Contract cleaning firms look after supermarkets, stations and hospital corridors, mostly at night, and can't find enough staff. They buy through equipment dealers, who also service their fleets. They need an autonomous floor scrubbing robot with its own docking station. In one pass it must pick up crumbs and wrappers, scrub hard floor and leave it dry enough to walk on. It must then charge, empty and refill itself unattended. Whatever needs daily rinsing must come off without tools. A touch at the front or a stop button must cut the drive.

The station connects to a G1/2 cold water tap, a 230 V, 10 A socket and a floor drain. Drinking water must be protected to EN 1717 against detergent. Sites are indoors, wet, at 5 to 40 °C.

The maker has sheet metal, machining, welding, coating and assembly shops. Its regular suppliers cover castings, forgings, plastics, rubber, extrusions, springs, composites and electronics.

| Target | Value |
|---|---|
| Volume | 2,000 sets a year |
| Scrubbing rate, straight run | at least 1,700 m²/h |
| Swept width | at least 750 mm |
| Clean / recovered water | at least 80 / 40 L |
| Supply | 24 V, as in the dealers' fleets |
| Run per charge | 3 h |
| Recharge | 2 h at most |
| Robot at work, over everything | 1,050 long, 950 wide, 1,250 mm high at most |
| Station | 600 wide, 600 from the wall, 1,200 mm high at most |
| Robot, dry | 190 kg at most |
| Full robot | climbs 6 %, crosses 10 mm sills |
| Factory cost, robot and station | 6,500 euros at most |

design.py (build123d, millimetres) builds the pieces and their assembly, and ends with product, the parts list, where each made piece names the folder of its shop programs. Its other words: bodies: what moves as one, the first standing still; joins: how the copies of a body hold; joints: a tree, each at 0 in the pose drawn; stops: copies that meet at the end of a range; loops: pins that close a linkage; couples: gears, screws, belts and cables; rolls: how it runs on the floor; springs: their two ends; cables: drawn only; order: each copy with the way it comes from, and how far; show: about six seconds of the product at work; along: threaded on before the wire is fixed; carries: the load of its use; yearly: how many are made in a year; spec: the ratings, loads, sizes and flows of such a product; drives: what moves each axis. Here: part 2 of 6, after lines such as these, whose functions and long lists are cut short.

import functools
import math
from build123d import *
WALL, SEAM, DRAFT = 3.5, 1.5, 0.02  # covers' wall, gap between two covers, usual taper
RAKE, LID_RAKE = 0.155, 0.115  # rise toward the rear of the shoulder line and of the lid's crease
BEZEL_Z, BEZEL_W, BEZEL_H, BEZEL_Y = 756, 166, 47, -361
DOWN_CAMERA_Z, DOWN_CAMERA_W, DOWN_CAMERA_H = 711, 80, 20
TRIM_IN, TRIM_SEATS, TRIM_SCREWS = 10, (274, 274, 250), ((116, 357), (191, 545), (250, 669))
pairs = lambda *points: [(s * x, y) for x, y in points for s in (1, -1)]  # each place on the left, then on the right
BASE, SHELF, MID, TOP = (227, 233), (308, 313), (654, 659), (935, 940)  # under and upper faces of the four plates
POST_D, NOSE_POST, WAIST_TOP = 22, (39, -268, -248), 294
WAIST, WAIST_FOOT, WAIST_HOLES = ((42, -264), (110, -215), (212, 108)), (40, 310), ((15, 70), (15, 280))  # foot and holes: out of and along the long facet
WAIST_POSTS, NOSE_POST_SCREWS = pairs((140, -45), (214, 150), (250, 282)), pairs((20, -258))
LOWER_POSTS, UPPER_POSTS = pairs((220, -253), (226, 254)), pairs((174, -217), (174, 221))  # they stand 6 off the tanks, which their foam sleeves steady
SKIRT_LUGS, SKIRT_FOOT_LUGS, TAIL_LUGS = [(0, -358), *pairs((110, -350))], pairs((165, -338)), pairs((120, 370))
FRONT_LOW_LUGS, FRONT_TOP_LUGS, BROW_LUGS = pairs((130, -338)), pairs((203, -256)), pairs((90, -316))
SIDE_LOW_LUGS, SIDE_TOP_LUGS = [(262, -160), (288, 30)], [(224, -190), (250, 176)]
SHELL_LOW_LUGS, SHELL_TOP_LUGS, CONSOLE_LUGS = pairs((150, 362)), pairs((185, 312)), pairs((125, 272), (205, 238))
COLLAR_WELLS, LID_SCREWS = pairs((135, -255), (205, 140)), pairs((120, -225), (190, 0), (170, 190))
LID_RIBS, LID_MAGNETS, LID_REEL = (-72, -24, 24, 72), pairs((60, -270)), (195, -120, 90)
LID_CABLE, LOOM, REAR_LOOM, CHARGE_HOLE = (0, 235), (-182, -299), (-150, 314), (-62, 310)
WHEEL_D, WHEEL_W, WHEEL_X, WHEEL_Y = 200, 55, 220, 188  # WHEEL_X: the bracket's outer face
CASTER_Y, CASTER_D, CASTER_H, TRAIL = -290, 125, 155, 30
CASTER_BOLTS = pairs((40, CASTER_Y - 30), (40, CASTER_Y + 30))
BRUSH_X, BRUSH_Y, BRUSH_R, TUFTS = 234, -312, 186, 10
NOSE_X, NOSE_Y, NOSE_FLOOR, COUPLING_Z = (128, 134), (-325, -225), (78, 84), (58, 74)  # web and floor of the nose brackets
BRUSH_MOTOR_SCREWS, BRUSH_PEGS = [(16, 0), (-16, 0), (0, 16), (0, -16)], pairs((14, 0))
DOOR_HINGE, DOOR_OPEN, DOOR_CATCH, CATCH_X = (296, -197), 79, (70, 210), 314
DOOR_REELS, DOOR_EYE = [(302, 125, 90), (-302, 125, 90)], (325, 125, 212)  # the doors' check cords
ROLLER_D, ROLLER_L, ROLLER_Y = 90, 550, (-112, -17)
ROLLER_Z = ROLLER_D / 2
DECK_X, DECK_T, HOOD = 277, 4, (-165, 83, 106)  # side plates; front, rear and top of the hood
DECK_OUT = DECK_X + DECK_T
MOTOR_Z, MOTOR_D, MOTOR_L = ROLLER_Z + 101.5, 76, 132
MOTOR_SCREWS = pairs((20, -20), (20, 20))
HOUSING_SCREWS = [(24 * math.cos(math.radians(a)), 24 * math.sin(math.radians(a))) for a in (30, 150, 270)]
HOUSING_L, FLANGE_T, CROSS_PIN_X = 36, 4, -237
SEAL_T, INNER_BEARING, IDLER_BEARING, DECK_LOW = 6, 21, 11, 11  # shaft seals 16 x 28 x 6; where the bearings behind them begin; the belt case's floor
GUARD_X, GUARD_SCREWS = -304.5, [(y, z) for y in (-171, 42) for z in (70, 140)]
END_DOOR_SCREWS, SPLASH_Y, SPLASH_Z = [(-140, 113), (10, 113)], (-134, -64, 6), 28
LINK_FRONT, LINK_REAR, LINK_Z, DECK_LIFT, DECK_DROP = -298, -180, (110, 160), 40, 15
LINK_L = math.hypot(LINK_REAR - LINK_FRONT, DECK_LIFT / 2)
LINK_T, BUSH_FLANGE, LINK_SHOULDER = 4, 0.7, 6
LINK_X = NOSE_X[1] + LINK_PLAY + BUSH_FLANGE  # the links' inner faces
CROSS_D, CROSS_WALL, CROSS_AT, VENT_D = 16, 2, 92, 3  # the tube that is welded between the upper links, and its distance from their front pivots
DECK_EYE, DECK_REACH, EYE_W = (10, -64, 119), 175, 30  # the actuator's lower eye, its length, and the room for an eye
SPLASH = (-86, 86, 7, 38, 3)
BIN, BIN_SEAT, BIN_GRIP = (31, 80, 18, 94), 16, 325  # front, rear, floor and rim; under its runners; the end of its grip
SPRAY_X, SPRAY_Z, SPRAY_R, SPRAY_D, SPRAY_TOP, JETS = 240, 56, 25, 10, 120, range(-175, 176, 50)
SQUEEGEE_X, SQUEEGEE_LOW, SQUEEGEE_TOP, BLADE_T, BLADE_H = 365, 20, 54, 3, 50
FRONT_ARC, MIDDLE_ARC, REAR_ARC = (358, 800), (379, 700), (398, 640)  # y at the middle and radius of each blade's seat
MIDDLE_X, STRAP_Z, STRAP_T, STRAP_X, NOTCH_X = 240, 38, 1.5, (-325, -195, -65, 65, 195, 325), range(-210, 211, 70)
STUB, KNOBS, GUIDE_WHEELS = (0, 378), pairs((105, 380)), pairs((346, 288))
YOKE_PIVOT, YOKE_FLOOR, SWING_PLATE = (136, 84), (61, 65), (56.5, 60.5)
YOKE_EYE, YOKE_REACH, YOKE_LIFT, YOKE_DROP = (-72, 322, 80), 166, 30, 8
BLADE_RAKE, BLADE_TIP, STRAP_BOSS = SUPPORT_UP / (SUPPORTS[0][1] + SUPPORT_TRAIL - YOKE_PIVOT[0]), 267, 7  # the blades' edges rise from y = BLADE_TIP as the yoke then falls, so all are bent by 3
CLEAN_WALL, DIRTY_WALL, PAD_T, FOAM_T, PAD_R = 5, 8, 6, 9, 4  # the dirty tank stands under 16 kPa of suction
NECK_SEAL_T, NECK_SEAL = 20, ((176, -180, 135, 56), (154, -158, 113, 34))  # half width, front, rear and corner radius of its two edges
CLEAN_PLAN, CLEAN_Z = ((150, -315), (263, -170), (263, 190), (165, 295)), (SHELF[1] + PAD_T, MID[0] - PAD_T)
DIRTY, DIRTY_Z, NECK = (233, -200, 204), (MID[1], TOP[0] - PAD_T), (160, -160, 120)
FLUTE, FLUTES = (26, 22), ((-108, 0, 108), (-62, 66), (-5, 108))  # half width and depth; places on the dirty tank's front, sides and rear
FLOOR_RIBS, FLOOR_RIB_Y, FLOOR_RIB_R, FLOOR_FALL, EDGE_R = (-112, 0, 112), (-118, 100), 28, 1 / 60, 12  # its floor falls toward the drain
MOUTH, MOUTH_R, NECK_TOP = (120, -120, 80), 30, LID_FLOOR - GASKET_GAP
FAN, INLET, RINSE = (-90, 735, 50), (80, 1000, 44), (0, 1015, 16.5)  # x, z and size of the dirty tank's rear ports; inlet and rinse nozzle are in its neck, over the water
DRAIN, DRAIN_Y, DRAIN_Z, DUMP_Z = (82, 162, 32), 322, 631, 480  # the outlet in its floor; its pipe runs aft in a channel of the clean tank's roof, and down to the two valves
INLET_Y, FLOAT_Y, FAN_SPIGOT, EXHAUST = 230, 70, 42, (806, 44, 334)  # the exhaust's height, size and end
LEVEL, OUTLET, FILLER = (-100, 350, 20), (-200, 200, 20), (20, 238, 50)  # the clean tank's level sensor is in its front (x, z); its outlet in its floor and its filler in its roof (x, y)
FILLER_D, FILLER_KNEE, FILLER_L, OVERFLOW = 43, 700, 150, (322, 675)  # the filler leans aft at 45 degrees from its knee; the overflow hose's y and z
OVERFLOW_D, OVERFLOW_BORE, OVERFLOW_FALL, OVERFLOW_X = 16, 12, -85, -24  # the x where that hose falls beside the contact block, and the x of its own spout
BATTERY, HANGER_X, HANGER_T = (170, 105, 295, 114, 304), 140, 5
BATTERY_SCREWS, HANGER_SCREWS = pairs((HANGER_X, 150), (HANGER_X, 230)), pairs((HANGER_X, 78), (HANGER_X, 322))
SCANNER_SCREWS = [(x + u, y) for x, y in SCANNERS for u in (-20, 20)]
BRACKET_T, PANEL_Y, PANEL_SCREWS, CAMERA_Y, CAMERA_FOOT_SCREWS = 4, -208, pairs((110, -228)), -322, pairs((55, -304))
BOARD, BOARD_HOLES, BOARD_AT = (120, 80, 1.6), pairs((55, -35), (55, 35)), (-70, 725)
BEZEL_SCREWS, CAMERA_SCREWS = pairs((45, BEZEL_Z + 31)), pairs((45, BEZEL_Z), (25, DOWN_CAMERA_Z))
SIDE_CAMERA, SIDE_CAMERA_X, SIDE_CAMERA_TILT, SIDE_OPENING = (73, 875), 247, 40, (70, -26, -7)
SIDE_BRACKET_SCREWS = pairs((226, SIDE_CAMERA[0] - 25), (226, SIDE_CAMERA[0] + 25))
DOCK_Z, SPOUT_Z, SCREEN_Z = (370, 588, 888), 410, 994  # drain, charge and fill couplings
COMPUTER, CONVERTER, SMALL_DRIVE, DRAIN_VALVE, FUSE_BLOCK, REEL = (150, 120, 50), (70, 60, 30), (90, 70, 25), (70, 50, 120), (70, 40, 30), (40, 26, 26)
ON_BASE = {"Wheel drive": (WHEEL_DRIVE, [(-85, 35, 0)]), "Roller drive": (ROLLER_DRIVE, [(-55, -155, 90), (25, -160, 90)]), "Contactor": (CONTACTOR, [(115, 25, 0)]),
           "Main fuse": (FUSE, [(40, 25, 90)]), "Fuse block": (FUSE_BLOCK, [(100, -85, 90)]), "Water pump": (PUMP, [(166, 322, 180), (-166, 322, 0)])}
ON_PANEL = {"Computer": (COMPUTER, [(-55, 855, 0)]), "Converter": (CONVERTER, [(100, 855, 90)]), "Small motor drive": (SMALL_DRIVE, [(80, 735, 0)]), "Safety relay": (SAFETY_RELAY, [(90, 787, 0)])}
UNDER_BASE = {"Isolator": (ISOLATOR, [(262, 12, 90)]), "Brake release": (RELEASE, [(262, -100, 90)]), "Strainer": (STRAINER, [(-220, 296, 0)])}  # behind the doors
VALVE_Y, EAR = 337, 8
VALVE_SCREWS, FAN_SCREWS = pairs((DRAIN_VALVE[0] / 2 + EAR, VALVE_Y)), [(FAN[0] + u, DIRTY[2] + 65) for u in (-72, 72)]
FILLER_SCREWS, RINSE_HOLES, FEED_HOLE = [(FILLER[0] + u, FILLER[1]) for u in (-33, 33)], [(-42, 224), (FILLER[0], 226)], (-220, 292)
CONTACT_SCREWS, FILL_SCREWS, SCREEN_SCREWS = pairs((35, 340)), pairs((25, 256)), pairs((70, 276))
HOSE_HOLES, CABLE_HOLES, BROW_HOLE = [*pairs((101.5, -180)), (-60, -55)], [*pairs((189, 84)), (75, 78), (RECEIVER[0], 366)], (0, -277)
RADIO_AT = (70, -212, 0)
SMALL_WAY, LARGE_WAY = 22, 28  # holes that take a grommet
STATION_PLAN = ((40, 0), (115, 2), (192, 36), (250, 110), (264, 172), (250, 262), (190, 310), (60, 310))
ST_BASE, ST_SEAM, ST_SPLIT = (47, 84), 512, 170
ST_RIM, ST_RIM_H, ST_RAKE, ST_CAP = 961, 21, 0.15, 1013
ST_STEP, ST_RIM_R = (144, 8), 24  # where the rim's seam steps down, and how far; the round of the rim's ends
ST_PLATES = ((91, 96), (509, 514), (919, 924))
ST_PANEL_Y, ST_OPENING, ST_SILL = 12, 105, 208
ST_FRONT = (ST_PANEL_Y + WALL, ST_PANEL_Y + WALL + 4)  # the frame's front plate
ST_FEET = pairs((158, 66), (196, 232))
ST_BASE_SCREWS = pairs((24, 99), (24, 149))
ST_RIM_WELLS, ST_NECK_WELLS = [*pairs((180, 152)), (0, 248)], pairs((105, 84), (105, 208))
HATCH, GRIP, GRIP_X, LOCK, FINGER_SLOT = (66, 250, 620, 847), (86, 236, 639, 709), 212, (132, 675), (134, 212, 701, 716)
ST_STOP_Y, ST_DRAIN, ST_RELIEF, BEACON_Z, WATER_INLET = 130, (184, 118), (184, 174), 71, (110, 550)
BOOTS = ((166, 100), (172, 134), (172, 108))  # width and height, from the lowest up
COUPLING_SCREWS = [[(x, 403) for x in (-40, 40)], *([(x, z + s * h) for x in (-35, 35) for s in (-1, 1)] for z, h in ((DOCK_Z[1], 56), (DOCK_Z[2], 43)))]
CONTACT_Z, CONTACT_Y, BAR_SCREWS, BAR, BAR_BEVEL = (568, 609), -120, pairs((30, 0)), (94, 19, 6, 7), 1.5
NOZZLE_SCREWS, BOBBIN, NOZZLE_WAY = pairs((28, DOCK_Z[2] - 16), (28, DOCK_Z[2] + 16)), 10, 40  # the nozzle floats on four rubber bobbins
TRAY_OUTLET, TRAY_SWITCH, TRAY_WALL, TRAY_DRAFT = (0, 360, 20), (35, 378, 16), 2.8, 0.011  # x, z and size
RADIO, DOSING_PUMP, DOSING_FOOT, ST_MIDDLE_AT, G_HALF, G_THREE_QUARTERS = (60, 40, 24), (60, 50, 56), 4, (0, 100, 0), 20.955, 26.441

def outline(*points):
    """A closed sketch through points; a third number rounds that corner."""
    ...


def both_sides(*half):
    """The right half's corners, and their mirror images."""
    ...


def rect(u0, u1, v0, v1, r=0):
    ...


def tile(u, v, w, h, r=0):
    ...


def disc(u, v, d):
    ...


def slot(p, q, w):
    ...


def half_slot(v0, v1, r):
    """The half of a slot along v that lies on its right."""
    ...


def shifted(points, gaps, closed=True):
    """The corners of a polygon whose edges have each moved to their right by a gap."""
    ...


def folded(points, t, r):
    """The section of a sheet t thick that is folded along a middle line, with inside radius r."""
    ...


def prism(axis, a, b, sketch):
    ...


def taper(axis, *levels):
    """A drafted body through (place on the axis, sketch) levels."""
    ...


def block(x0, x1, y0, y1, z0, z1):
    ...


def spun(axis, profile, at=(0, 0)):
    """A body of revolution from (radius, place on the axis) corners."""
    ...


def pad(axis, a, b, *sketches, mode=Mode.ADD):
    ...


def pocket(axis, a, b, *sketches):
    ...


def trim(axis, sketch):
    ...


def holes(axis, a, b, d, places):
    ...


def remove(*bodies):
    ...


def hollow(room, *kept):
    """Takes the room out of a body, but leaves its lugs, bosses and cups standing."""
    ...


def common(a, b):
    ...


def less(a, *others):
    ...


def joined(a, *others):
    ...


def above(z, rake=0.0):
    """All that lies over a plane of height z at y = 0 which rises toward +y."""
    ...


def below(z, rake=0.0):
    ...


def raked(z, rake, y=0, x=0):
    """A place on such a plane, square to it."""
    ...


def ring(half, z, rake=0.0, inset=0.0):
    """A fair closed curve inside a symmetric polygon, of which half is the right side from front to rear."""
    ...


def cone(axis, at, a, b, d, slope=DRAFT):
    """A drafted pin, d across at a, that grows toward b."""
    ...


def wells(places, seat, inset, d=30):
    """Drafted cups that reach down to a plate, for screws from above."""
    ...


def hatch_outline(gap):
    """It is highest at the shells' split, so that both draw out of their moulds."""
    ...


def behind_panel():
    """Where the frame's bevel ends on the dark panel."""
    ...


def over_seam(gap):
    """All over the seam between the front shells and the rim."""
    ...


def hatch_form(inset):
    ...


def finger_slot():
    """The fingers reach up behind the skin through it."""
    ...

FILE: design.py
def make_station_hatch():
    with BuildPart() as part:
        add(common(hatch_form(0), prism("x", 160, 300, hatch_outline(0))))
        remove(hatch_form(WALL), finger_slot())
        holes("x", 200, 220, 6.6, [LOCK])
    return part.part


def tower_body(levels, rake):
    """A drafted body on the tower's plan, through (height, inset) levels."""
    return Solid.make_loft([ring(STATION_PLAN, z, rake, inset) for z, inset in levels], True)


@functools.cache
def rim_form(inset):
    """The band round the tower's top. The raised frame runs up into it, and its ends round off beside the cap's tongue."""
    levels = ((ST_RIM - ST_RIM_H - ST_STEP[1] - 2 - 0.3 * inset, inset - 0.3), (ST_RIM - 4 - 0.5 * inset, 0.6 + inset), (ST_RIM - inset, 4.5 + 0.5 * inset))
    bead = ((60, -4), (ST_OPENING + 19, -4), (ST_OPENING + 66, 44), (60, 44))
    beads = [Solid.make_loft([Wire.make_polygon([(s * x, y, z + ST_RAKE * y) for x, y in shifted(bead, -g)]) for z, g in levels], True) for s in (1, -1)]
    end = lambda y, out: (y, outline(*both_sides((ST_OPENING + out, 900), (ST_OPENING + out + 1.5, ST_RIM + ST_RAKE * y - 1 - inset, ST_RIM_R - inset), (ST_OPENING + 70, ST_RIM + ST_RAKE * y + 4 - inset), (ST_OPENING + 70, 1000))))
    ends = taper("y", end(-6, 11.4 + 1.15 * inset), end(ST_PANEL_Y + 3, 1.15 * inset - 2.6), end(58, 1.15 * inset - 2.6))
    return less(joined(tower_body(levels, ST_RAKE), *beads), ends)


def make_station_rim():
    with BuildPart() as part:
        add(common(rim_form(0), over_seam(0)))
        remove(rim_form(WALL), behind_panel())
        add([less(cup, above(ST_RIM - 1, ST_RAKE)) for cup in wells(ST_RIM_WELLS, ST_PLATES[2][1], 0, 26)])
        remove(Part(wells(ST_RIM_WELLS, ST_PLATES[2][1], WALL, 26)))
        holes("z", 900, 1000, 6.6, ST_RIM_WELLS)
        pocket("z", 900, 1050, outline(*both_sides((ST_OPENING + 8, 52), (135, 66, 10), (135, 228, 10))))
    return part.part


@functools.cache
def neck_form(inset):
    return tower_body(((ST_RIM + 0.3 - 0.3 * inset, 22 + inset), (ST_CAP - 3.1 - inset, 39 + inset)), ST_RAKE)


def make_station_neck():
    with BuildPart() as part:
        add(neck_form(0))
        remove(neck_form(3))
        add([less(cup, above(ST_CAP - 4, ST_RAKE)) for cup in wells(ST_NECK_WELLS, ST_PLATES[2][1], 0, 24)])
        remove(Part(wells(ST_NECK_WELLS, ST_PLATES[2][1], 3, 24)))
        holes("z", 900, 1000, 6, ST_NECK_WELLS)
        holes("z", 1000, 1050, 44, [(0, ST_STOP_Y)])
    return part.part


def cap_face(depth):
    """The cap's side view at a depth under its face: a tongue that rises from the panel and rolls over into the top."""
    foot, knee, tail = shifted(((ST_PANEL_Y, 939), (ST_PANEL_Y + 1.4, ST_CAP + ST_RAKE * (ST_PANEL_Y + 1.4)), (330, ST_CAP + ST_RAKE * 330)), depth, False)
    return (foot[0], 939), (*knee, 24 - depth), tail


def make_station_cap():
    with BuildPart() as part:
        pad("x", -260, 260, outline(*cap_face(0), *cap_face(3)[::-1]))
        add(joined(Solid.extrude(Face(ring(STATION_PLAN, 1000, 0, 26)), Vector(0, 0, 80)), block(-ST_OPENING, ST_OPENING, 0, 60, 930, 1070)), mode=Mode.INTERSECT)
        holes("z", 1000, 1070, 23, [(0, ST_STOP_Y + 0.1)])  # IEC 60947 22 mm panel hole
    return part.part


@functools.cache
def base_form(inset):
    low, high = ST_BASE
    return tower_body(((low - 0.3 * inset, 1 + inset), (low + 5, 1.5 + inset), (low + 12, 6 + inset), (high - 0.5 - inset, 7 + inset)), 0)


def make_station_base(drilled=True):
    with BuildPart() as part:
        add(base_form(0))
        remove(base_form(WALL))
        add([cone("z", p, ST_PLATES[0][0], ST_BASE[1] - 1, 11.5) for p in ST_BASE_SCREWS])
        holes("z", 70, 100, 5.5, ST_BASE_SCREWS)
        holes("z", 70, 100, 20, ST_FEET)
        holes("z", 70, 100, 18, [ST_DRAIN])
        holes("z", 70, 100, 26, [ST_RELIEF])
        if drilled:
            holes("y", -10, 20, 16, [(0, BEACON_Z)])  # docking sensor
    return part.part


def coupling_ways():
    """What passes the dark panels and the front plate, as x, z and size."""
    return [[(*TRAY_OUTLET[:2], 36), (*TRAY_SWITCH[:2], 20)], [(0, DOCK_Z[1], 34)], [(0, DOCK_Z[2], NOZZLE_WAY)]]


def coupling_openings(which):
    holes("y", 0, 30, 5.5, [p for k in which for p in COUPLING_SCREWS[k]])
    pocket("y", 0, 30, *(disc(*way) for k in which for way in coupling_ways()[k]))


def make_lower_panel():
    with BuildPart() as part:
        pad("y", ST_PANEL_Y, ST_FRONT[0], rect(-ST_OPENING - 6, ST_OPENING + 6, ST_SILL - 7, ST_SEAM - 0.5, 3))
        pocket("y", 0, ST_PANEL_Y + 1, *(tile(x, 260, 24, 60, 3) for x in (-86, -43, 43, 86)))  # docking markers
        coupling_openings([0])
    return part.part


def make_upper_panel():
    with BuildPart() as part:
        pad("y", ST_PANEL_Y, ST_FRONT[0], rect(-ST_OPENING - 6, ST_OPENING + 6, ST_SEAM + 0.5, 938, 3))
        coupling_openings([1, 2])
        holes("y", 0, 30, 5.5, NOZZLE_SCREWS)  # room for the bobbins' studs
    return part.part


FILL_ARM = ((ST_PANEL_Y, 158, 78, 32), (-184, 152, 73, 29))  # y, width, height, corner radius
CHARGE_HEAD = ((ST_PANEL_Y, 160, 100, 30), (-50, 156, 98, 29), (-54, 138, 97, 22), (CONTACT_Y + 6, 134, 95, 20))


@functools.cache
def arm_form(levels, z, inset):
    return taper("y", *((y + inset * (1 if k else 0.3), tile(0, z, w - 2 * inset, h - 2 * inset, r - inset)) for k, (y, w, h, r) in enumerate(levels)))


def coupling(levels, k):
    add(arm_form(levels, DOCK_Z[k], 0))
    pad("y", ST_PANEL_Y - 3, ST_PANEL_Y, tile(0, DOCK_Z[k], 96, 2 * (COUPLING_SCREWS[k][1][1] - DOCK_Z[k]) + 11, 5))
    remove(arm_form(levels, DOCK_Z[k], 3))
    holes("y", ST_PANEL_Y - 3, 20, 4.5, COUPLING_SCREWS[k])


def make_fill_arm():
    with BuildPart() as part:
        coupling(FILL_ARM, 2)
        pocket("y", -200, -170, tile(0, DOCK_Z[2] + 5, 30, 38, 6))
    return part.part


def contact_screws():
    return [(x, z) for z in CONTACT_Z for x, v in BAR_SCREWS]


def make_charge_head():
    with BuildPart() as part:
        coupling(CHARGE_HEAD, 1)
        holes("y", -130, -100, 3.4, contact_screws())
        holes("y", -130, -100, 14, [(0, z) for z in CONTACT_Z])  # for the bars' studs
    return part.part


def make_contact_bar(machined=True):
    with BuildPart() as part:
        length, width, t, r = BAR
        pad("z", 0, t, tile(0, 0, length, width, r))
        if machined:
            chamfer(part.faces().sort_by(Axis.Z)[-1].edges(), BAR_BEVEL)
            remove(*(spun("z", ((0, 0), (1.5, 0), (1.5, 3.8), (1.25, 3.8), (1.25, 4.6), (0, 5.35)), p) for p in BAR_SCREWS))
    return part.part


TRAY = ((340, 50, -42), (350, 52, -44), (352, 66, -80), (365, 67, -82), (367, 74, -90), (394, 75, -92))  # height, half width, front


@functools.cache
def tray_form(inset):
    bowed = lambda w, y, back: outline((-w, back), (-w, y + 8, 6), (0, y - 10, w * w / 26), (w, y + 8, 6), (w, back))
    rise = (1, 1, 1, 1, 1, 0.3)
    return taper("z", *((z + inset * f, bowed(w - inset, y + inset, ST_PANEL_Y - inset - TRAY_DRAFT * (TRAY[-1][0] - z))) for (z, w, y), f in zip(TRAY, rise)))


def make_drain_tray(drilled=True):
    with BuildPart() as part:
        add(tray_form(0))
        remove(tray_form(TRAY_WALL))
        add(taper("z", (TRAY[-1][0], rect(-50, 50, ST_PANEL_Y - 2.89, ST_PANEL_Y)), (410, rect(-49.5, 49.5, ST_PANEL_Y - 2.73, ST_PANEL_Y - 0.16))))
        if drilled:
            holes("y", 5, 20, 4.5, COUPLING_SCREWS[0])
            holes("y", 5, 20, TRAY_OUTLET[2] + 0.5, [TRAY_OUTLET[:2]])  # for an M20 bulkhead fitting
    return part.part


def boot_form(k, inset):
    w, h = BOOTS[k]
    steps = ((ST_PANEL_Y + 0.3 * inset, 3.5), (-6 + inset, 3), (-8 + inset, 0), (-19 + inset, -1), (-22 + inset, -4))
    return taper("y", *((y, tile(0, DOCK_Z[k], w + 2 * (g - inset), h + 2 * (g - inset), 36 + g - inset)) for y, g in steps))


def boot(k, opening):
    """A dust cover over a coupling's screws. It carries no water: its rim is taped to the panel, and its lip only lies on the coupling."""
    add(boot_form(k, 0))
    remove(boot_form(k, 2))
    pocket("y", -30, -19, opening)


def make_drain_boot():
    with BuildPart() as part:
        boot(0, outline(*both_sides((51, 339.5), (52, 349), (66, 351), (67, 364), (74, 366), (74.5, 394))))
    return part.part


def make_charge_boot():
    with BuildPart() as part:
        boot(1, tile(0, DOCK_Z[1], 157.6, 98.6, 29.3))
    return part.part


def make_fill_boot():
    with BuildPart() as part:
        boot(2, tile(0, DOCK_Z[2], 156.7, 76.9, 31.4))
    return part.part


# ================================================================ frame
def ears(size, at):
    """The two screw places of a bought box."""
    x, y, turn = at
    return [(x + s * (size[0] / 2 + EAR) * math.cos(math.radians(turn)), y + s * (size[0] / 2 + EAR) * math.sin(math.radians(turn))) for s in (1, -1)]


def all_ears(units):
    return [p for size, places in units.values() for at in places for p in ears(size, at)]


def hinge_ear():
    """A plate's edge round the door's pivot, with room for the door's front edge to swing in."""
    x, y = DOOR_HINGE
    return (x - 9, y - 27), (x - 26, y - 27, 5), (x - 26, y - 7.5, 5), (x + 7.5, y - 7.5, 7)


def on_waist():
    """The foot of the left waist wall: y runs along its long facet, x out of it."""
    (x0, y0), (x1, y1) = WAIST[1:]
    return Pos(x0, y0, BASE[1]) * Rot(0, 0, -math.degrees(math.atan2(x1 - x0, y1 - y0)))


def waist_screws():
    return pairs(*(tuple((on_waist() * Pos(*p)).position)[:2] for p in WAIST_HOLES))


def make_base_plate():
    with BuildPart() as part:
        pad("z", *BASE, outline(*both_sides((95, -377, 300), (205, -348, 120), (262, -303, 80), *hinge_ear(), (DOOR_HINGE[0] + 7.5, -170), (323, -40, 300), (322, 120, 300), (303, 258, 120), (246, 342, 100), (130, 388, 200))))
        x, y = YOKE_EYE[:2]
        pocket("z", *BASE, rect(-BATTERY[0] - 4, BATTERY[0] + 4, BATTERY[1] - 4, BATTERY[2] + 4, 5), rect(x - EYE_W / 2, x + 60, 290, y + 24, 5), rect(DECK_EYE[0] - EYE_W / 2, DECK_EYE[0] + 60, DECK_EYE[1] - 24, DECK_EYE[1] + 24, 5))
        pocket("z", *BASE, slot((30, 356), (65, 348), 54))  # suction hose
        holes("z", *BASE, LARGE_WAY, HOSE_HOLES)
        holes("z", *BASE, SMALL_WAY, CABLE_HOLES)
        holes("z", *BASE, 26, [FEED_HOLE])  # the strainer's two hoses
        holes("z", *BASE, 13, [*SKIRT_FOOT_LUGS, *FRONT_LOW_LUGS, *pairs(*SIDE_LOW_LUGS), *SHELL_LOW_LUGS])  # for the driver
        holes("z", *BASE, 6, pairs(DOOR_HINGE))
        holes("z", *BASE, 5, [*SKIRT_LUGS, *TAIL_LUGS, *HANGER_SCREWS, *waist_screws(), *all_ears(ON_BASE), *all_ears(UNDER_BASE), *(p for at in DOOR_REELS for p in ears(REEL, at))])
    return part.part


def make_shelf():
    with BuildPart() as part:
        pad("z", *SHELF, outline(*both_sides((100, -366, 250), (200, -332, 120), (252, -292, 80), (278, -220, 200), (303, -40, 300), (299, 250, 80), (268, 314, 80), (198, 364, 150), (100, 388, 250))))
        pocket("z", *SHELF, disc(105, 335, 52), slot(OUTLET[:2], (OUTLET[0], OUTLET[1] + 18), 35), slot(LOOM, (-166, -282), 34), disc(*REAR_LOOM, LARGE_WAY), disc(*CHARGE_HOLE, SMALL_WAY))
        holes("z", *SHELF, 9, [*WAIST_POSTS, *NOSE_POST_SCREWS, *LOWER_POSTS])
        holes("z", *SHELF, 5.5, SCANNER_SCREWS)
        holes("z", *SHELF, 5, [*FRONT_LOW_LUGS, *pairs(*SIDE_LOW_LUGS), *SHELL_LOW_LUGS, *VALVE_SCREWS])
    return part.part


def make_mid_plate():
    with BuildPart() as part:
        pad("z", *MID, outline(*both_sides((150, -328, 60), (238, -262, 40), (258, -170, 200), (274, -40, 200), (268, 190, 100), (248, 264, 40), (203, 324, 30), (130, 347, 100), (40, 356, 100))))
        pocket("z", *MID, rect(-110, 110, -150, -25, 25), rect(-110, 110, 15, 100, 25), rect(DRAIN[0] - 20, 163, 290, 400, 15), slot(DRAIN[:2], (DRAIN[0], 340), 38), disc(*DRAIN[:2], 50))
        pocket("z", *MID, disc(*FILLER[:2], FILLER_D + 4), slot((OVERFLOW_FALL + 2, OVERFLOW[0]), (OVERFLOW_FALL + 26, OVERFLOW[0]), OVERFLOW_D + 6), slot(LOOM, (-200, -323), 34), disc(*REAR_LOOM, LARGE_WAY))
        holes("z", *MID, 9, [*LOWER_POSTS, *UPPER_POSTS])
        holes("z", *MID, 5.5, CONTACT_SCREWS)
        holes("z", *MID, 5, [*SHELL_TOP_LUGS, *PANEL_SCREWS, *CAMERA_FOOT_SCREWS, *FAN_SCREWS, *FILLER_SCREWS])
    return part.part


def make_top_plate():
    with BuildPart() as part:
        pad("z", *TOP, outline(*both_sides((90, -336, 150), (170, -306, 80), (216, -270, 30), (233, -200, 100), (246, -100, 200), (263, 60, 200), (263, 180, 40), (243, 226, 40), (180, 273, 80), (90, 291, 150))))
        pocket("z", *TOP, rect(-NECK[0] - 2.5, NECK[0] + 2.5, NECK[1] - 2.5, NECK[2] + 2.5, 42.5), *(disc(*p, SMALL_WAY) for p in (BROW_HOLE, *RINSE_HOLES)))
        pocket("z", *TOP, slot((INLET[0], NECK[2] - 30), (INLET[0], INLET_Y), 60), rect(-44, 22, NECK[2] - 30, NECK[2] + 46, 8))  # the inlet's elbow with the suction hose, and the rinse valve
        holes("z", *TOP, 9, UPPER_POSTS)
        holes("z", *TOP, 5.5, FILL_SCREWS)
        holes("z", *TOP, 4.5, SIDE_BRACKET_SCREWS)
        holes("z", *TOP, 5, [*FRONT_TOP_LUGS, *BROW_LUGS, *pairs(*SIDE_TOP_LUGS), *CONSOLE_LUGS, *COLLAR_WELLS, *SCREEN_SCREWS, *ears(REEL, LID_REEL), *ears(RADIO, RADIO_AT)])
    return part.part


def post(length, both_ends=True):
    pad("z", 0, length, disc(0, 0, POST_D))
    for z, way in ((length, -1), (0, 1))[:1 + both_ends]:
        remove(spun("z", ((0, z), (4, z), (4, z + 18 * way), (3.4, z + 18 * way), (3.4, z + 22 * way), (0, z + 24 * way))))


def make_waist_post():
    with BuildPart() as part:
        post(SHELF[0] - BASE[1], False)
    return part.part


def make_lower_post():
    with BuildPart() as part:
        post(MID[0] - SHELF[1])
    return part.part


def make_upper_post():
    with BuildPart() as part:
        post(TOP[0] - MID[1])
    return part.part


def make_nose_post():
    with BuildPart() as part:
        pad("z", BASE[1], SHELF[0], rect(-NOSE_POST[0], NOSE_POST[0], *NOSE_POST[1:]))
        remove(*(spun("z", [(r, SHELF[0] - depth) for r, depth in ((0, 0), (4, 0), (4, 18), (3.4, 18), (3.4, 22), (0, 24))], p) for p in NOSE_POST_SCREWS))
    return part.part


@functools.cache
def make_left_waist_wall():
    """It comes off for access to the drives and fuses on the base plate."""
    with BuildPart() as part:
        start, end = WAIST_FOOT
        pad("z", BASE[1] + 0.5, WAIST_TOP, folded(WAIST, 2, 12))
        remove(block(-5, 5, start - 3, end + 3, 0, 8).moved(on_waist()))
        add(prism("y", start, end, folded(((0, 12), (0, 1), (24, 1)), 2, 2)).moved(on_waist()))
        holes("z", BASE[1], BASE[1] + 2, 5.5, waist_screws()[::2])
    return part.part


def make_right_waist_wall():
    with BuildPart() as part:
        add(mirror(make_left_waist_wall(), Plane.YZ, mode=Mode.PRIVATE))
    return part.part


def make_wheel_bracket():
    """About the wheel's axle, on the bracket's outer face; the wheel lies toward +x."""
    with BuildPart() as part:
        top, pivot = BASE[0] - WHEEL_D / 2, (YOKE_PIVOT[0] - WHEEL_Y, YOKE_PIVOT[1] - WHEEL_D / 2)
        pad("z", 25, top, folded(((-42, -83), (-3, -83), (-3, 83), (-42, 83)), 6, 8))
        pad("x", -6, 0, outline((-66, -32, 10), (66, -32, 10), (66, 26), (-66, 26)))
        add(common(prism("x", -6, 0, disc(0, 0, 16.2)), block(-7, 1, -6.6, 6.6, -9, 9)), mode=Mode.SUBTRACT)  # the axle's flats
        holes("x", -6, 0, 6, pairs(pivot))
    return part.part


@functools.cache
def make_left_nose_bracket():
    with BuildPart() as part:
        x, y = DOOR_HINGE
        pad("y", *NOSE_Y, folded(((NOSE_X[0] + 3, BASE[0]), (NOSE_X[0] + 3, NOSE_FLOOR[0] + 3), (160, NOSE_FLOOR[0] + 3)), 6, 6))
        pad("z", *NOSE_FLOOR, outline((144, NOSE_Y[0]), (144, -352, 6), (200, -350, 40), (246, -329, 40), (272, -295, 60), *hinge_ear(), (x + 7.5, y + 7.5, 7), (250, y + 7.5, 10), (225, -210, 10), (144, -210)))
        holes("x", *NOSE_X, 6, [(LINK_FRONT, z + DECK_LIFT / 2) for z in LINK_Z])
        holes("z", *NOSE_FLOOR, 22, [(BRUSH_X, BRUSH_Y)])
        holes("z", *NOSE_FLOOR, 4.5, [(BRUSH_X + u, BRUSH_Y + v) for u, v in BRUSH_MOTOR_SCREWS])
        holes("z", *NOSE_FLOOR, 6, [DOOR_HINGE])
        holes("z", *NOSE_FLOOR, 5, SKIRT_FOOT_LUGS[:1])
    return part.part


def make_right_nose_bracket():
    with BuildPart() as part:
        add(mirror(make_left_nose_bracket(), Plane.YZ, mode=Mode.PRIVATE))
    return part.part


def make_caster_bracket():
    with BuildPart() as part:
        pad("y", CASTER_Y - 48, CASTER_Y + 48, folded(((-66, BASE[0]), (-66, CASTER_H + 2.5), (66, CASTER_H + 2.5), (66, BASE[0])), 5, 5))
        holes("z", CASTER_H, CASTER_H + 5, 8, CASTER_BOLTS)
    return part.part


def make_battery_hanger():
    """With its two hangers the battery comes out downward, once the squeegee's yoke is off."""
    with BuildPart() as part:
        top, low, front, rear = BASE[0] - HANGER_T / 2, BATTERY[3] - HANGER_T / 2, BATTERY[1] - 8, BATTERY[2] + 8
        pad("x", -15, 15, folded(((front - 31, top), (front, top), (front, low), (rear, low), (rear, top), (rear + 31, top)), HANGER_T, HANGER_T))
        holes("z", 100, 120, 6.6, [(0, y) for x, y in BATTERY_SCREWS[::2]])
        holes("z", 220, 230, 5.5, [(0, y) for x, y in HANGER_SCREWS[::2]])
    return part.part


def eye_lug(height):
    """A welded lug with a tapped hole for an actuator's pivot."""
    pad("x", -5, 0, outline((-22, 0), (22, 0), (12, height + 12, 8), (-12, height + 12, 8)))
    holes("x", -5, 0, 8, [(0, height)])


def make_tall_lug():
    with BuildPart() as part:
        eye_lug(DECK_EYE[2] + DECK_REACH - BASE[1])
    return part.part


def make_short_lug():
    with BuildPart() as part:
        eye_lug(YOKE_EYE[2] + YOKE_REACH - BASE[1])
    return part.part


def make_door_catch():
    with BuildPart() as part:
        pad("x", -2, 2, outline((-15, BASE[0]), (-15, DOOR_CATCH[1] - 12, 5), (15, DOOR_CATCH[1] - 12, 5), (15, BASE[0])))
    return part.part


def make_trim_stay():
    with BuildPart() as part:
        y, z = TRIM_SCREWS[1]
        pad("x", -2.5, 2.5, outline((88, SHELF[1]), (134, SHELF[1]), (y + 18, z + 14, 8), (y - 10, z + 14, 8)))
        holes("x", -2.5, 2.5, 5, TRIM_SCREWS[:2])
    return part.part


def make_trim_tab():
    with BuildPart() as part:
        y, z = TRIM_SCREWS[2]
        pad("x", -2.5, 2.5, outline((y - 16, MID[1]), (y + 8, MID[1]), (y + 8, z + 8, 6), (y - 16, z + 8, 6)))
        holes("x", -2.5, 2.5, 5, [(y, z)])
    return part.part


def make_electronics_panel():
    with BuildPart() as part:
        y, z = PANEL_Y + BRACKET_T / 2, MID[1] + BRACKET_T / 2
        pad("x", -152, 152, folded(((y, 925), (y, z), (PANEL_Y - 32, z)), BRACKET_T, BRACKET_T))
        holes("z", 650, 670, 5.5, PANEL_SCREWS)
        holes("y", PANEL_Y, PANEL_Y + BRACKET_T, 4, all_ears(ON_PANEL))
        holes("y", PANEL_Y, PANEL_Y + BRACKET_T, 4.2, [(BOARD_AT[0] + u, BOARD_AT[1] + v) for u, v in BOARD_HOLES])
    return part.part


def make_camera_bracket():
    with BuildPart() as part:
        y, z = CAMERA_Y + BRACKET_T / 2, MID[1] + BRACKET_T / 2
        pad("x", -80, 80, folded(((y, 797), (y, z), (CAMERA_Y + 30, z)), BRACKET_T, BRACKET_T))
        holes("z", 650, 670, 5.5, CAMERA_FOOT_SCREWS)
        holes("y", CAMERA_Y, CAMERA_Y + BRACKET_T, 4, BEZEL_SCREWS)
        holes("y", CAMERA_Y, CAMERA_Y + BRACKET_T, 4.5, CAMERA_SCREWS)
        holes("y", CAMERA_Y, CAMERA_Y + BRACKET_T, 14, [(0, BEZEL_Z), (0, DOWN_CAMERA_Z)])
    return part.part


def side_camera_screws(side):
    return [(s * 30 * math.cos(math.radians(SIDE_CAMERA_TILT)), SIDE_CAMERA[1] - side * s * 30 * math.sin(math.radians(SIDE_CAMERA_TILT))) for s in (1, -1)]


def make_side_camera_bracket():
    with BuildPart() as part:
        x, z = SIDE_CAMERA_X - BRACKET_T / 2, TOP[0] - BRACKET_T / 2
        pad("y", -40, 40, folded(((x, 842), (x, z), (215, z)), BRACKET_T, BRACKET_T))
        holes("z", 930, 940, 4, [(SIDE_BRACKET_SCREWS[0][0], v) for v in (-25, 25)])
        holes("x", 240, 250, 4.5, side_camera_screws(1) + side_camera_screws(-1))
        holes("x", 240, 250, 14, [(0, SIDE_CAMERA[1])])
    return part.part


BEZEL = ((CAMERA_Y, BEZEL_W + 0.8, BEZEL_H + 0.8, 20.4), (BEZEL_Y + 2, BEZEL_W - 0.5, BEZEL_H - 0.5, 19.8), (BEZEL_Y, BEZEL_W - 2, BEZEL_H - 2, 19))


def bezel_form(inset):
    return arm_form((BEZEL[0], BEZEL[2]) if inset else BEZEL, BEZEL_Z, inset)


def make_sensor_bezel():
    with BuildPart() as part:
        add(bezel_form(0))
        pad("y", CAMERA_Y - 2.5, CAMERA_Y, rect(-54, 54, BEZEL_Z, BEZEL_Z + 38, 5))
        remove(bezel_form(2.5))
        pocket("y", -370, -350, tile(0, BEZEL_Z, 76, 20, 3), *(tile(x, BEZEL_Z, 14, 18, 6) for x in (-63, 63)))
        holes("y", -330, -320, 4.5, BEZEL_SCREWS)
    return part.part


# ================================================================ tanks
def blended(body, cutter, radius):
    """A body less a cutter, with the new edges rounded."""
    cut = less(body, cutter).solid()
    return cut.fillet(radius, new_edges(body, cutter, combined=cut))


@functools.cache
def clean_form(inset):
    corners = shifted(both_sides(*CLEAN_PLAN), -inset)
    body = prism("z", CLEAN_Z[0] + inset, CLEAN_Z[1] - inset, outline(*((*p, 45 - inset) for p in corners)))
    body = body.fillet(15 - inset, body.edges().filter_by(Plane.XY))
    channel = prism("z", DRAIN_Z - 21 - inset, 700, slot(DRAIN[:2], (DRAIN[0], 400), 46 + 2 * inset))
    channel = channel.fillet(16 + inset, channel.faces().sort_by(Axis.Z)[0].edges())
    return blended(body, channel, 8 - inset)


def ports(y, places):
    for x, z, d in places:
        holes("y", y - 12, y + 2, d, [(x, z)])

def make_clean_tank():
    with BuildPart() as part:
        add(clean_form(0))
        remove(clean_form(CLEAN_WALL))
        ports(CLEAN_PLAN[0][1] + 10, [LEVEL])
        holes("z", CLEAN_Z[0], CLEAN_Z[0] + 12, OUTLET[2], [OUTLET[:2]])
        holes("z", CLEAN_Z[1] - 12, CLEAN_Z[1], FILLER[2], [FILLER[:2]])
    return part.part


def dirty_floor(y):
    """The height of the dirty tank's underside, which stands on the mid plate at its rear edge."""
    return DIRTY_Z[0] + FLOOR_FALL * (DIRTY[2] - EDGE_R - y)


def fluted_plan(inset):
    """The flutes carry the suction on the walls up to the roof and down to the floor."""
    (w, y0, y1), (half, depth) = DIRTY, FLUTE
    flutes = lambda places, way: [(at + way * u, v, r) for at in places[::way] for u, v, r in ((-half, 0, 16 - inset), (0, depth, 10 + inset), (half, 0, 16 - inset))]
    corners = [(-w, y0, 40 - inset), *((u, y0 + v, r) for u, v, r in flutes(FLUTES[0], 1)), (w, y0, 40 - inset), *((w - v, u, r) for u, v, r in flutes(FLUTES[1], 1)),
               (w, y1, 40 - inset), *((u, y1 - v, r) for u, v, r in flutes(FLUTES[2], -1)), (-w, y1, 40 - inset), *((v - w, u, r) for u, v, r in flutes(FLUTES[1], -1))]
    return outline(*((*p, q[2]) for p, q in zip(shifted(corners, -inset), corners)))


@functools.cache
def dirty_form(inset):
    walls = less(prism("z", 600, DIRTY_Z[1] - inset, fluted_plan(inset)), below(dirty_floor(0) + inset, -FLOOR_FALL)).solid()
    body = walls.fillet(EDGE_R - inset, [edge for k in (0, -1) for edge in walls.faces().sort_by(Axis.Z)[k].edges()])
    r, (y0, y1) = FLOOR_RIB_R + inset, FLOOR_RIB_Y
    for x in FLOOR_RIBS:
        rib = Solid.revolve(half_slot(y0, y1, r).rotate(Axis.Y, 90), 360, Axis.Y)
        body = blended(body, rib.moved(raked(dirty_floor(0) - 2, -FLOOR_FALL, 0, x)), EDGE_R - 2 - inset)
    neck = less(prism("z", 900, 1100, rect(inset - NECK[0], NECK[0] - inset, NECK[1] + inset, NECK[2] - inset, 40 - inset)), above(NECK_TOP - inset, RAKE)).solid()
    tank = joined(body, neck.fillet(EDGE_R - inset, neck.faces().sort_by(Axis.Z)[-1].edges())).solid()
    return tank.fillet(4 + inset, tank.faces().filter_by(Plane.XY).sort_by(Axis.Z)[-1].inner_wires()[0].edges())


def on_floor():
    return raked(dirty_floor(0), -FLOOR_FALL, DRAIN[1], DRAIN[0])


def make_dirty_tank():
    """It is drawn standing on its sloping floor."""
    with BuildPart() as tank:
        add(dirty_form(0))
        remove(dirty_form(DIRTY_WALL))
        remove(prism("z", -40, 40, rect(-MOUTH[0], MOUTH[0], *MOUTH[1:], MOUTH_R)).moved(raked(NECK_TOP, -FLOOR_FALL)))
        ports(DIRTY[2], [FAN])
        ports(NECK[2], (INLET, RINSE))
        remove(prism("z", -2, DIRTY_WALL + 2, disc(0, 0, DRAIN[2])).moved(on_floor()))
    with BuildPart() as part, Locations(raked(0, FLOOR_FALL)):
        add(tank.part)
    return part.part


def make_tank_pad():
    with BuildPart() as part:
        pad("z", 0, PAD_T, tile(0, 0, 36, 300, PAD_R))
    return part.part


def make_foam_pad():
    with BuildPart() as part:
        pad("z", -FOAM_T, 0, tile(0, 0, 36, 300, PAD_R))
    return part.part


def make_hinge_plate():
    """It backs a hinge's leaf on the other side of the plastic."""
    with BuildPart() as part:
        pad("z", 0, 4, rect(-26, 26, -25, 5, 4))
        holes("z", 0, 4, 4, pairs((18, 0)))
    return part.part


def make_neck_seal():
    """Under the collar; it keeps what is spilt at the tank's mouth out of the robot."""
    with BuildPart() as part:
        outside, inside = (rect(-w, w, *rest) for w, *rest in NECK_SEAL)
        pad("z", -NECK_SEAL_T, 0, outside)
        pocket("z", -NECK_SEAL_T, 0, inside)
    return part.part


def make_control_board():
    with BuildPart() as part:
        pad("z", 0, BOARD[2], tile(0, 0, *BOARD[:2], 3))
        holes("z", 0, BOARD[2], 3.2, BOARD_HOLES)
    return part.part


# ================================================================ scrub deck
def make_deck_hood():
    with BuildPart() as part:
        front, rear, top, lip = HOOD[0] + 1, HOOD[1] - 1, HOOD[2] - 1, BIN_SEAT - 1.2
        pad("x", -DECK_X, DECK_X, folded(((front, 28), (front, top), (rear, top), (rear, lip), (BIN[0] - 2, lip), (BIN[0] - 2, lip + 13)), 2, 2))
    return part.part


def about_rollers(places, z):
    return [(y + u, z + v) for y in ROLLER_Y for u, v in places]


def make_drive_plate():
    with BuildPart() as part:
        x = (-DECK_OUT, -DECK_X)
        pad("x", *x, outline((-180, 23, 4), (-150, DECK_LOW, 20), (HOOD[1], DECK_LOW, 3), (HOOD[1], HOOD[2] + 8, 5), (52, 155, 10), (20, 184, 10), (-150, 184, 10), (-180, 155, 10)))
        holes("x", *x, 36.2, about_rollers([(0, 0)], ROLLER_Z))
        pocket("x", *x, *(slot((y, z - 2), (y, z + 2), 30.4) for y, z in about_rollers([(0, 0)], MOTOR_Z)), *(slot((y, z - 2), (y, z + 2), 5.5) for y, z in about_rollers(MOTOR_SCREWS, MOTOR_Z)))
        holes("x", *x, 4, about_rollers(HOUSING_SCREWS, ROLLER_Z))
        holes("x", *x, 3, GUARD_SCREWS)
    return part.part


def make_end_plate():
    with BuildPart() as part:
        pad("x", DECK_X, DECK_OUT, outline((-178, 34, 4), (-160, 34, 4), (-160, BIN[3] + 3, 20), (HOOD[1], BIN[3] + 3, 3), (HOOD[1], 124, 8), (-178, 124, 8)))
        holes("x", DECK_X, DECK_OUT, 6.6, END_DOOR_SCREWS)
    return part.part


def splash_screws():
    return [(y, SPLASH_Z) for y in SPLASH_Y]


def make_end_door():
    with BuildPart() as part:
        x = (DECK_OUT, DECK_OUT + 3)
        pad("x", *x, outline((-172, 34, 8), (-148, 16, 8), (28, 16, 8), (28, 123, 8), (-172, 123, 8)))  # its corner clears the side brush
        holes("x", *x, 6.6, [*END_DOOR_SCREWS, *about_rollers([(0, 0)], ROLLER_Z)])
        holes("x", *x, 3, splash_screws())
    return part.part


def make_belt_guard():
    with BuildPart() as part:
        foot, face = -DECK_OUT - 1.5, GUARD_X + 1.5
        pad("z", DECK_LOW + 8, 170, folded(((foot, -180), (foot, -157), (face, -157), (face, 28), (foot, 28), (foot, 51)), 3, 3))
        pad("y", -149, 20, folded(((foot + 1, DECK_LOW + 1.5), (face, DECK_LOW + 1.5), (face, 177), (foot + 1, 177)), 3, 3))  # floor and roof of the belt case
        pocket("x", foot - 2, foot + 2, outline((-181, 24), (-181, 18), (-168, 18)))  # clear of the side brush
        holes("x", foot - 1.5, foot + 1.5, 3.4, GUARD_SCREWS)
        holes("x", face - 1.5, face + 1.5, 3, splash_screws())
    return part.part


def make_splash_skirt():
    with BuildPart() as part:
        pad("x", 0, BLADE_T, rect(*SPLASH))
        holes("x", 0, 3, 3.4, [(y - SPLASH_Y[1], SPLASH_Z) for y in SPLASH_Y])
    return part.part


def make_splash_strap():
    with BuildPart() as part:
        pad("x", 3, 3 + STRAP_T, tile(0, SPLASH_Z, 168, 18, 3))
        holes("x", 3, 3 + STRAP_T, 3.4, [(y - SPLASH_Y[1], SPLASH_Z) for y in SPLASH_Y])
    return part.part


def make_link_lug():
    with BuildPart() as part:
        pad("x", -3, 3, outline((LINK_REAR - 12, 96, 6), (HOOD[0], 96), (HOOD[0], HOOD[2]), (-146, HOOD[2]), (LINK_REAR + 10, LINK_Z[1] + 12, 8), (LINK_REAR - 12, LINK_Z[1] + 12, 8)))
        holes("x", -3, 3, 6, [(LINK_REAR, z) for z in LINK_Z])
    return part.part


def make_deck_lug():
    with BuildPart() as part:
        eye_lug(DECK_EYE[2] - HOOD[2])
    return part.part


def make_deck_link():
    with BuildPart() as part:
        pad("x", -LINK_T / 2, LINK_T / 2, slot((0, 0), (LINK_L, 0), 22))
        holes("x", -LINK_T / 2, LINK_T / 2, 10, [(0, 0), (LINK_L, 0)])
    return part.part


def make_cross_tube():
    """It makes the upper links rise and fall as one, and so keeps the deck level, whose motors both stand on the right."""
    with BuildPart() as part:
        pad("x", -LINK_X, LINK_X, disc(0, 0, CROSS_D))
        holes("x", -LINK_X, LINK_X, CROSS_D - 2 * CROSS_WALL, [(0, 0)])
        holes("z", -CROSS_D / 2, 0, VENT_D, [(0, 0)])  # vents the welds, and drains
    return part.part


def make_spray_bar():
    with BuildPart() as part:
        y = HOOD[0] - SPRAY_D / 2
        with BuildLine():
            FilletPolyline((-SPRAY_X, y, SPRAY_TOP), (-SPRAY_X, y, SPRAY_Z), (SPRAY_X, y, SPRAY_Z), (SPRAY_X, y, SPRAY_TOP), radius=SPRAY_R)
        with BuildSketch(Plane.XY.offset(SPRAY_TOP)), Locations((-SPRAY_X, y)):
            Circle(SPRAY_D / 2)
            Circle(SPRAY_D / 2 - 1, mode=Mode.SUBTRACT)
        sweep()
        holes("z", SPRAY_Z - 8, SPRAY_Z, 1.5, [(x, y) for x in JETS])
    return part.part


@functools.cache
def bin_form(inset):
    return taper("z", *((z, rect(g - DECK_X, DECK_OUT + 7 - g, BIN[0] + g, BIN[1] - g, 7 - inset)) for z, g in ((BIN[2] + inset, 1.2 + inset), (BIN[3] + 0.3 * inset, inset))))


def bin_lip():
    """The front wall is lower, so that the rollers throw over it."""
    return prism("y", BIN[0] - 20, BIN[0] + 5, outline(*both_sides((DECK_X - 26, BIN[3] - 14), (DECK_X - 11, BIN[3] + 1))))


def make_debris_bin():
    with BuildPart() as part:
        front, rear, floor, rim = BIN
        add(bin_form(0))
        pad("z", rim - 2.5, rim, rect(DECK_OUT, BIN_GRIP, front + 7, rear - 7, 6))  # the grip; the shut door keeps the bin in by it
        pad("z", BIN_SEAT, floor, *(slot((-260, y), (260, y), 1.6) for y in (front + 9, rear - 9)))  # runners, so that it drains
        remove(bin_form(2))
        remove(bin_lip())
        holes("z", 0, floor + 6, 4, [(x, (front + rear) / 2) for x in range(-240, 241, 40)])
        holes("z", rim - 3, rim, 22, [(BIN_GRIP - 18, (front + rear) / 2)])
    return part.part


# Turned pieces: (radius, z) corners, round their own z. The seats take 6001 bearings, and on the wet side a shaft seal 16 x 28 x 6: 12 k5 on the shafts, 28 N7 in the aluminium housing, and 0.09 tight in the acetal plug.
HOUSING_PROFILE = ((14.4, 0), (29.5, 0), (30, 0.5), (30, FLANGE_T), (18, FLANGE_T), (18, HOUSING_L - 0.8), (17.2, HOUSING_L), (14.4, HOUSING_L), (13.99, HOUSING_L - 0.4), (13.99, INNER_BEARING), (12, INNER_BEARING), (12, 8), (13.99, 8), (13.99, 0.4))
SHAFT_PROFILE = ((0, -15), (5.5, -15), (6.004, -14.5), (6.004, INNER_BEARING + 8), (7.4, INNER_BEARING + 8), (8, INNER_BEARING + 9), (8, HOUSING_L + 21.5), (7.5, HOUSING_L + 22), (0, HOUSING_L + 22))
DOG_PROFILE = ((8.05, 0), (19.8, 0), (19.8, 18), (17.8, 20), (8.05, 20))
STUB_PROFILE = ((3, 0), (8, 0), (8, IDLER_BEARING - 1), (7.4, IDLER_BEARING), (6.004, IDLER_BEARING), (6.004, IDLER_BEARING + 7.5), (5.5, IDLER_BEARING + 8), (3, IDLER_BEARING + 8))
PLUG_PROFILE = ((14.4, 0), (25, 0), (25, 3), (19.9, 3), (19.9, 21), (17.9, 23), (10, 23), (10, IDLER_BEARING + 5), (13.955, IDLER_BEARING + 5), (13.955, 0.4))
COUPLING_PROFILE = ((5, 0), (23, 0), (23, 15), (22, 16), (5.4, 16), (5, 15.6))
GUIDE_PROFILE = ((4.1, 0), (20, 0), (22, 2), (22, 13.5), (20, 15.5), (4.1, 15.5))
SHAFT_FLAT, SHAFT_PIN_Z = (-15, -3, 5), CROSS_PIN_X + DECK_OUT + FLANGE_T  # from, to, and the flat's distance from the axis


def make_bearing_housing():
    with BuildPart() as part:
        add(spun("z", HOUSING_PROFILE))
        holes("z", 0, FLANGE_T, 4.5, HOUSING_SCREWS)
    return part.part


def make_drive_shaft():
    with BuildPart() as part:
        add(spun("z", SHAFT_PROFILE))
        pocket("z", *SHAFT_FLAT[:2], rect(-7, 7, SHAFT_FLAT[2], 7))
        holes("y", -9, 9, 5, [(0, SHAFT_PIN_Z)])
    return part.part


def make_drive_dog():
    with BuildPart() as part:
        add(spun("z", DOG_PROFILE))
        holes("y", -21, 21, 5.1, [(0, 10)])
    return part.part


def make_idler_stub():
    with BuildPart() as part:
        add(spun("z", STUB_PROFILE))
    return part.part


def make_idler_plug():
    with BuildPart() as part:
        add(spun("z", PLUG_PROFILE))
    return part.part


def make_brush_coupling():
    with BuildPart() as part:
        add(spun("z", COUPLING_PROFILE))
        holes("z", 0, 16, 8, BRUSH_PEGS)
        holes("z", 10, 16, 9.6, BRUSH_PEGS)  # the pegs' hooks catch on this step
        holes("y", 0, 24, 5, [(0, 8)])
    return part.part


def make_guide_wheel():
    with BuildPart() as part:
        add(spun("z", GUIDE_PROFILE))
    return part.part


# ================================================================ squeegee
def on_arc(arc, x, out=0.0):
    """The place over x on a blade's seat, moved out toward the rear; its y axis points outward."""
    y, r = arc
    return Pos(0, y - r, 0) * Rot(0, 0, -math.degrees(math.asin(x / r))) * Pos(0, r + out, 0)


def band(front, rear, half, radial=False):
    """The sketch between two arcs, each (y at the middle, radius), from x = -half to half."""
    spans = (half * front[1] / rear[1] if radial else half, half)
    ends = [[Vector(s * x, y - r + math.sqrt(r * r - x * x)) for s in (-1, 1)] for (y, r), x in zip((front, rear), spans)]
    return Face(Wire([Edge.make_three_point_arc(ends[0][0], (0, front[0]), ends[0][1]), Edge.make_line(ends[0][1], ends[1][1]), Edge.make_three_point_arc(ends[1][1], (0, rear[0]), ends[1][0]), Edge.make_line(ends[1][0], ends[0][0])]))


def grown(arc, by):
    return arc[0] + by, arc[1] + by


@functools.cache
def squeegee_form(inset):
    return taper("z", *((z, band(grown(FRONT_ARC, inset + g), grown(REAR_ARC, -inset - g), SQUEEGEE_X - inset - g)) for z, g in ((SQUEEGEE_LOW - 0.3 * inset, -0.3), (SQUEEGEE_TOP - inset, 0.3))))


def stub_bore():
    return cone("z", STUB, SQUEEGEE_TOP - 4, 110, 30, 0.012)


def make_squeegee_body(drilled=True):
    """Two suction chambers under one roof."""
    with BuildPart() as part:
        add(squeegee_form(0))
        rib = taper("z", *((z, band(grown(MIDDLE_ARC, g), grown(MIDDLE_ARC, 3 - g), MIDDLE_X - g)) for z, g in ((28, 0.2), (SQUEEGEE_TOP, -0.2))))
        jaw = taper("z", *((z, band(grown(MIDDLE_ARC, g - 5.4), grown(MIDDLE_ARC, 1.5), MIDDLE_X + 2 - g)) for z, g in ((38, 0.2), (SQUEEGEE_TOP, -0.1))))
        groove = taper("z", *((z, band(grown(MIDDLE_ARC, g - BLADE_T), grown(MIDDLE_ARC, -g), MIDDLE_X - 2 - g, True)) for z, g in ((37, 0.1), (BLADE_H, 0.3))))  # the middle blade is pushed into it
        bosses = [taper("z", (STRAP_Z - 6, tile(0, way * 4.8, 8, 4, 1.5)), (SQUEEGEE_TOP - 1, tile(0, way * 4.8, 8.8, 4.8, 1.9))).moved(on_arc(arc, x)) for arc, way in ((FRONT_ARC, 1), (REAR_ARC, -1)) for x in STRAP_X]
        hollow(squeegee_form(4), rib, less(jaw, groove), *bosses, *(cone("z", p, 40, SQUEEGEE_TOP, 13.5) for p in KNOBS), *(cone("z", p, 42, SQUEEGEE_TOP, 11) for p in GUIDE_WHEELS))
        add([cone("z", STUB, 85, SQUEEGEE_TOP - 1, 37), *(cone("z", p, SWING_PLATE[0], SQUEEGEE_TOP - 1, 15) for p in KNOBS)])
        remove(stub_bore())
        trim("z", rect(-400, 400, 0, REAR_ARC[0]))  # a flat where the gate is trimmed off
        for places, d, core in ((KNOBS, 8, 6), (GUIDE_WHEELS, 6, 4.2)):
            holes("z", 30, 60, d if drilled else core, places)
        if drilled:
            remove(*(prism("y", -STRAP_BOSS - 0.2, STRAP_BOSS + 0.2, disc(0, STRAP_Z, 4)).moved(on_arc(arc, x)) for arc in (FRONT_ARC, REAR_ARC) for x in STRAP_X))
    return part.part


# Curved strips: seat, from and to out of it, half the span, from and to in z, screw holes, notches.
STRIPS = {"front blade": (FRONT_ARC, -BLADE_T, 0, SQUEEGEE_X, 0, BLADE_H, STRAP_X, NOTCH_X), "middle blade": (MIDDLE_ARC, -BLADE_T, 0, MIDDLE_X - 2, 0, BLADE_H, (), (-140, 0, 140)),
          "rear blade": (REAR_ARC, 0, BLADE_T, SQUEEGEE_X - 2, 0, BLADE_H, STRAP_X, ()), "front strap": (FRONT_ARC, -BLADE_T - STRAP_T, -BLADE_T, SQUEEGEE_X - 14, STRAP_Z - 24, STRAP_Z + 12, STRAP_X, ()),
          "rear strap": (REAR_ARC, BLADE_T, BLADE_T + STRAP_T, SQUEEGEE_X - 14, STRAP_Z - 16, STRAP_Z + 12, STRAP_X, ())}
NOTCH = (6, 14)
